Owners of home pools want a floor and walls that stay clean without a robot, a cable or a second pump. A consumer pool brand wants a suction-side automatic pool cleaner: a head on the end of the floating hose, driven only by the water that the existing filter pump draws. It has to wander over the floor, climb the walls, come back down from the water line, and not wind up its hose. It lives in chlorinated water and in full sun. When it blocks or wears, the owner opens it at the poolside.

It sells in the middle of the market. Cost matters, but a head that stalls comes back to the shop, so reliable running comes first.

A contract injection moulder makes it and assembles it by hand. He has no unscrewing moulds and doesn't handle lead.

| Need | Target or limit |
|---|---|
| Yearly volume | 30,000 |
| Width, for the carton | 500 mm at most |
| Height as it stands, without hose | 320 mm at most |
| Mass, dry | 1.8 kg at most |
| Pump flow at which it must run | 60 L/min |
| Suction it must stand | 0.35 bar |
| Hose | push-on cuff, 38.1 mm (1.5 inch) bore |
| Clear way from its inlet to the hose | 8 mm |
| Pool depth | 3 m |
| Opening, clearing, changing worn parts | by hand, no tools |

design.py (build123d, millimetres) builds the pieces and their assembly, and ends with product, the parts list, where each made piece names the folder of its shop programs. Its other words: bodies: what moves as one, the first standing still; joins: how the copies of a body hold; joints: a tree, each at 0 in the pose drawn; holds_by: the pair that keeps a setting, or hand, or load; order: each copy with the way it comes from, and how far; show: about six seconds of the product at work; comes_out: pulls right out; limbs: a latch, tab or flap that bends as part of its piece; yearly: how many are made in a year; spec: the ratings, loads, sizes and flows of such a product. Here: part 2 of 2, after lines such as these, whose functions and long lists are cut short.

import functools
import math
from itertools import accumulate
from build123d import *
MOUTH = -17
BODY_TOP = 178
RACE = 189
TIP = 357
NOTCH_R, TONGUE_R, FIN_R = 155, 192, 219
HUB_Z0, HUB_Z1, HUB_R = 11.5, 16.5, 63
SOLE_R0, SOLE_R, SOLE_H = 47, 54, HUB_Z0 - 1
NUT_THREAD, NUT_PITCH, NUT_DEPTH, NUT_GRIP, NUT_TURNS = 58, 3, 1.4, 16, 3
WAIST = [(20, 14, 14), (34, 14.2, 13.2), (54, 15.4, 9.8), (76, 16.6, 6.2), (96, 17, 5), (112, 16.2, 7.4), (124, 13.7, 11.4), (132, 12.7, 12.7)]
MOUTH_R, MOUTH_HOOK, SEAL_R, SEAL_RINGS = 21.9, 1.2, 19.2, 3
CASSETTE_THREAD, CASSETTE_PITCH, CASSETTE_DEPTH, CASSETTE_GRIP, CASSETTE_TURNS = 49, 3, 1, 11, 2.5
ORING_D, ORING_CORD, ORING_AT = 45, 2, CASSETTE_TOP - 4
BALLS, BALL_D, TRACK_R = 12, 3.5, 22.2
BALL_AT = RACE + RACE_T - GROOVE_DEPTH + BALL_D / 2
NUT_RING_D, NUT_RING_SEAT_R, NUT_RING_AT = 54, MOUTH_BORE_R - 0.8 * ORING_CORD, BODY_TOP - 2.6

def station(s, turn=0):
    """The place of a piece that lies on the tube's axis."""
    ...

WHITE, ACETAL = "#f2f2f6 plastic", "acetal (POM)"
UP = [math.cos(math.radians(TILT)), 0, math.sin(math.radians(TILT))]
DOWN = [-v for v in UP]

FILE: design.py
ALL_BALLS = [f"Ball-{k + 1}" for k in range(BALLS)]
# Each flat wall of the diaphragm swings in about the start of the waist until their edges meet at the throat.
FOLD_Z, (THROAT_Z, THROAT_W, THROAT_H) = WAIST[1][0], min(WAIST, key=lambda row: row[2])
FOLD_Y = WAIST[1][2] * math.sqrt(1 - (THROAT_W / 2 / WAIST[1][1]) ** 2)
SHUT = round(math.degrees(math.atan(THROAT_H * math.sqrt(3) / 2 / (THROAT_Z + 3 - FOLD_Z))), 1)


def on_axis(s):
    return list(station(s).position)


def screwed(pitch, grip, travel):
    """The way in of a piece that slides along the tube's axis and is then screwed home."""
    return {"path": [[v * grip for v in UP], [v * (travel - grip) for v in UP]], "lead": pitch, "at": on_axis(0)}


def pulse(turn):
    """One beat of the diaphragm, while the hose swings the head round to turn degrees."""
    moves = {"disc": turn, "swivel": -turn, "cage": -turn / 2}
    return [{"move": {"upper wall": SHUT, "lower wall": SHUT}, "seconds": 0.15},
            {"move": {"upper wall": 0, "lower wall": 0, **moves}, "seconds": 0.35}]


product = {
    "name": "Suction-side diaphragm pool cleaner",
    "yearly": 30000,
    "pieces": {
        "Finned disc": {"folder": "finned_disc", "material": "TPU", "finish": "#26282f plastic"},
        "Footpad": {"folder": "footpad", "material": "TPU", "finish": "#b4babe plastic"},
        "Body": {"folder": "body", "material": "ASA", "finish": WHITE},
        "Inlet plate": {"folder": "inlet_plate", "material": "ASA", "finish": WHITE},
        "Float far": {"folder": "float_far", "material": "ASA", "finish": WHITE},
        "Float near": {"folder": "float_near", "material": "ASA", "finish": WHITE},
        "Ballast": {"folder": "ballast", "material": "sintered steel", "finish": "dark grey paint"},
        "Weight cap far": {"folder": "weight_cap_far", "material": "ASA", "finish": WHITE},
        "Weight cap near": {"folder": "weight_cap_near", "material": "ASA", "finish": WHITE},
        "Nut": {"folder": "nut", "material": "ASA", "finish": WHITE},
        "Nut O-ring": {"bought": f"ORING {NUT_RING_D}x{ORING_CORD}", "material": "rubber EPDM"},
        "Race washer": {"folder": "race_washer", "material": ACETAL, "finish": "white plastic"},
        "Bearing clip": {"folder": "bearing_clip", "material": ACETAL, "finish": "white plastic"},
        "Outer tube": {"folder": "outer_tube", "material": "ASA", "finish": WHITE},
        "Cassette sleeve": {"folder": "cassette_sleeve", "material": "PP", "finish": "#2a6fb8 plastic"},
        "O-ring": {"bought": f"ORING {ORING_D}x{ORING_CORD}", "material": "rubber EPDM"},
        "Locating ring": {"folder": "locating_ring", "material": ACETAL, "finish": "white plastic"},
        "Inner tube": {"folder": "inner_tube", "material": "PP", "finish": "white plastic"},
        "Diaphragm": {"folder": "diaphragm", "material": "silicone", "finish": "#e6d9a0 plastic"},
        "Retaining ring": {"folder": "retaining_ring", "material": ACETAL, "finish": "white plastic"},
        "Cage ring": {"folder": "cage_ring", "material": ACETAL, "finish": "black plastic"},
        "Ball": {"bought": "acetal ball 3.5", "material": ACETAL, "finish": "white plastic", "grams": 0.03},
    },
    "bodies": {
        "disc": ["Finned disc-1"],
        "head": ["Footpad-1", "Body-1", "Inlet plate-1", "Float far-1", "Float near-1", "Ballast-1", "Weight cap far-1", "Weight cap near-1",
                 "Race washer-2"],  # the washer lies loose against the nut's ribs
        "nut": ["Nut-1", "Nut O-ring-1"],
        "cassette": ["Outer tube-1", "Cassette sleeve-1", "O-ring-1", "Locating ring-1", "Inner tube-1", "Diaphragm-1", "Retaining ring-1", "Bearing clip-1",
                     "Race washer-1"],  # the washer lies loose on the tube's flange
        "cage": ["Cage ring-1", "Cage ring-2", *ALL_BALLS],  # the balls also roll in their pockets
    },
    "joins": [
        ["Footpad-1", "Body-1", "snap"],  # the soft lip is worked over the flange's tabs
        ["Inlet plate-1", "Body-1", "snap"],
        ["Ballast-1", "Body-1", "glue"],  # potted in epoxy, which fills the chamber, keeps water off it and takes its knocks off the caps
        # The welds are ultrasonic.
        ["Float near-1", "Float far-1", "weld"],
        ["Weight cap far-1", "Body-1", "weld"],
        ["Weight cap near-1", "Body-1", "weld"],
        ["Cage ring-1", "Cage ring-2", "weld"],
        ["Retaining ring-1", "Diaphragm-1", "snap"],  # the soft neck is folded through the ring
        ["Inner tube-1", "Diaphragm-1", "press"],  # barbed, behind the retaining ring
        ["Diaphragm-1", "Cassette sleeve-1", "press"],  # on its sealing rings, up to its flange
        ["Locating ring-1", "Inner tube-1", "snap"],
        ["Bearing clip-1", "Outer tube-1", "snap"],
    ],
    "joints": [
        {"name": "disc", "type": "hinge", "on": "disc", "moves": "head", "at": [0, 0, HUB_Z0], "axis": [0, 0, 1]},
        {"name": "swivel", "type": "hinge", "on": "head", "moves": "cassette", "at": on_axis(RACE), "axis": UP},
        {"name": "nut", "type": "screw", "on": "head", "moves": "nut", "at": on_axis(BODY_TOP), "axis": UP, "pitch": NUT_PITCH,
         "range": [0, 360 * NUT_TURNS], "comes_out": True, "holds_by": ["Nut O-ring-1", "Body-1"]},  # tightened by hand
        {"name": "cage", "type": "hinge", "on": "head", "moves": "cage", "at": on_axis(BALL_AT), "axis": UP},  # its balls carry it at half the swivel's speed
    ],
    # The flow sucks the whole waist flat, which shuts the passage
    "limbs": [
        {"name": name, "of": "Diaphragm-1", "box": [[-THROAT_W / 2, min(side * 0.5, side * MOUTH_R), FOLD_Z], [THROAT_W / 2, max(side * 0.5, side * MOUTH_R), THROAT_Z + 3]],
         "at": list((station(MOUTH, 90) * Pos(0, side * FOLD_Y, FOLD_Z)).position), "axis": [0, side, 0], "range": [0, SHUT]}
        for name, side in (("upper wall", 1), ("lower wall", -1))
    ],
    "order": [
        {"put": ["Body-1"]},
        {"put": ["Float far-1"], "from": [0, 1, 0], "travel": 30},
        {"put": ["Float near-1"], "from": [0, -1, 0], "travel": 30},
        {"put": ["Weight cap far-1"], "from": [0, 1, 0], "travel": 20},
        {"put": ["Ballast-1"], "from": [0, -1, 0], "travel": 60},
        {"put": ["Weight cap near-1"], "from": [0, -1, 0], "travel": 20},
        {"put": ["Inlet plate-1"], "from": DOWN, "travel": 90},
        {"group": "valve", "steps": [
            {"put": ["Diaphragm-1"]},
            {"put": ["Retaining ring-1"], "from": UP, "travel": 20},
            {"put": ["Inner tube-1"], "from": UP, "travel": 30}]},
        {"group": "bearing", "steps": [
            {"put": ["Cage ring-2"]},
            {"put": ALL_BALLS, "from": UP, "travel": 10},
            {"put": ["Cage ring-1"], "from": UP, "travel": 10}]},
        {"group": "hose end", "steps": [
            {"put": ["Outer tube-1"]},
            {"put": ["O-ring-1"], "from": DOWN, "travel": 25},
            {"put": ["Race washer-1"], "from": UP, "travel": 180},
            {"put": ["@bearing"], "from": UP, "travel": 180},
            {"put": ["Race washer-2"], "from": UP, "travel": 180},
            {"put": ["Bearing clip-1"], "from": UP, "travel": 170}]},
        {"group": "cassette", "steps": [
            {"put": ["Cassette sleeve-1"]},
            {"put": ["@valve"], "from": DOWN, "travel": 380},
            {"put": ["Locating ring-1"], "from": UP, "travel": 225},
            {"put": ["@hose end"], **screwed(CASSETTE_PITCH, CASSETTE_GRIP, 225)}]},
        {"put": ["@cassette"], "from": UP, "travel": 205},
        {"group": "hand nut", "steps": [
            {"put": ["Nut-1"]},
            {"put": ["Nut O-ring-1"], "from": DOWN, "travel": 20}]},
        {"put": ["@hand nut"], **screwed(NUT_PITCH, NUT_GRIP, 200)},
        {"put": ["Footpad-1"], "from": [0, 0, -1], "travel": 35},
        {"put": ["Finned disc-1"], "from": [0, 0, -1], "travel": 35},  # stretched over the sole
    ],
    "show": [step for beat in range(12) for step in pulse(30 * (beat + 1))],
    "spec": {
        "grams": 1500,
        "size": [None, 2 * FIN_R, None],
        # The pressure is suction. The way begins outside the sole, at its main slot.
        "flows": [{"of": "water", "bar": 0.35, "in": [SOLE_R + 1, 0, HUB_Z0 / 2], "out": on_axis(TIP - 5), "bore": 8}],
    },
}
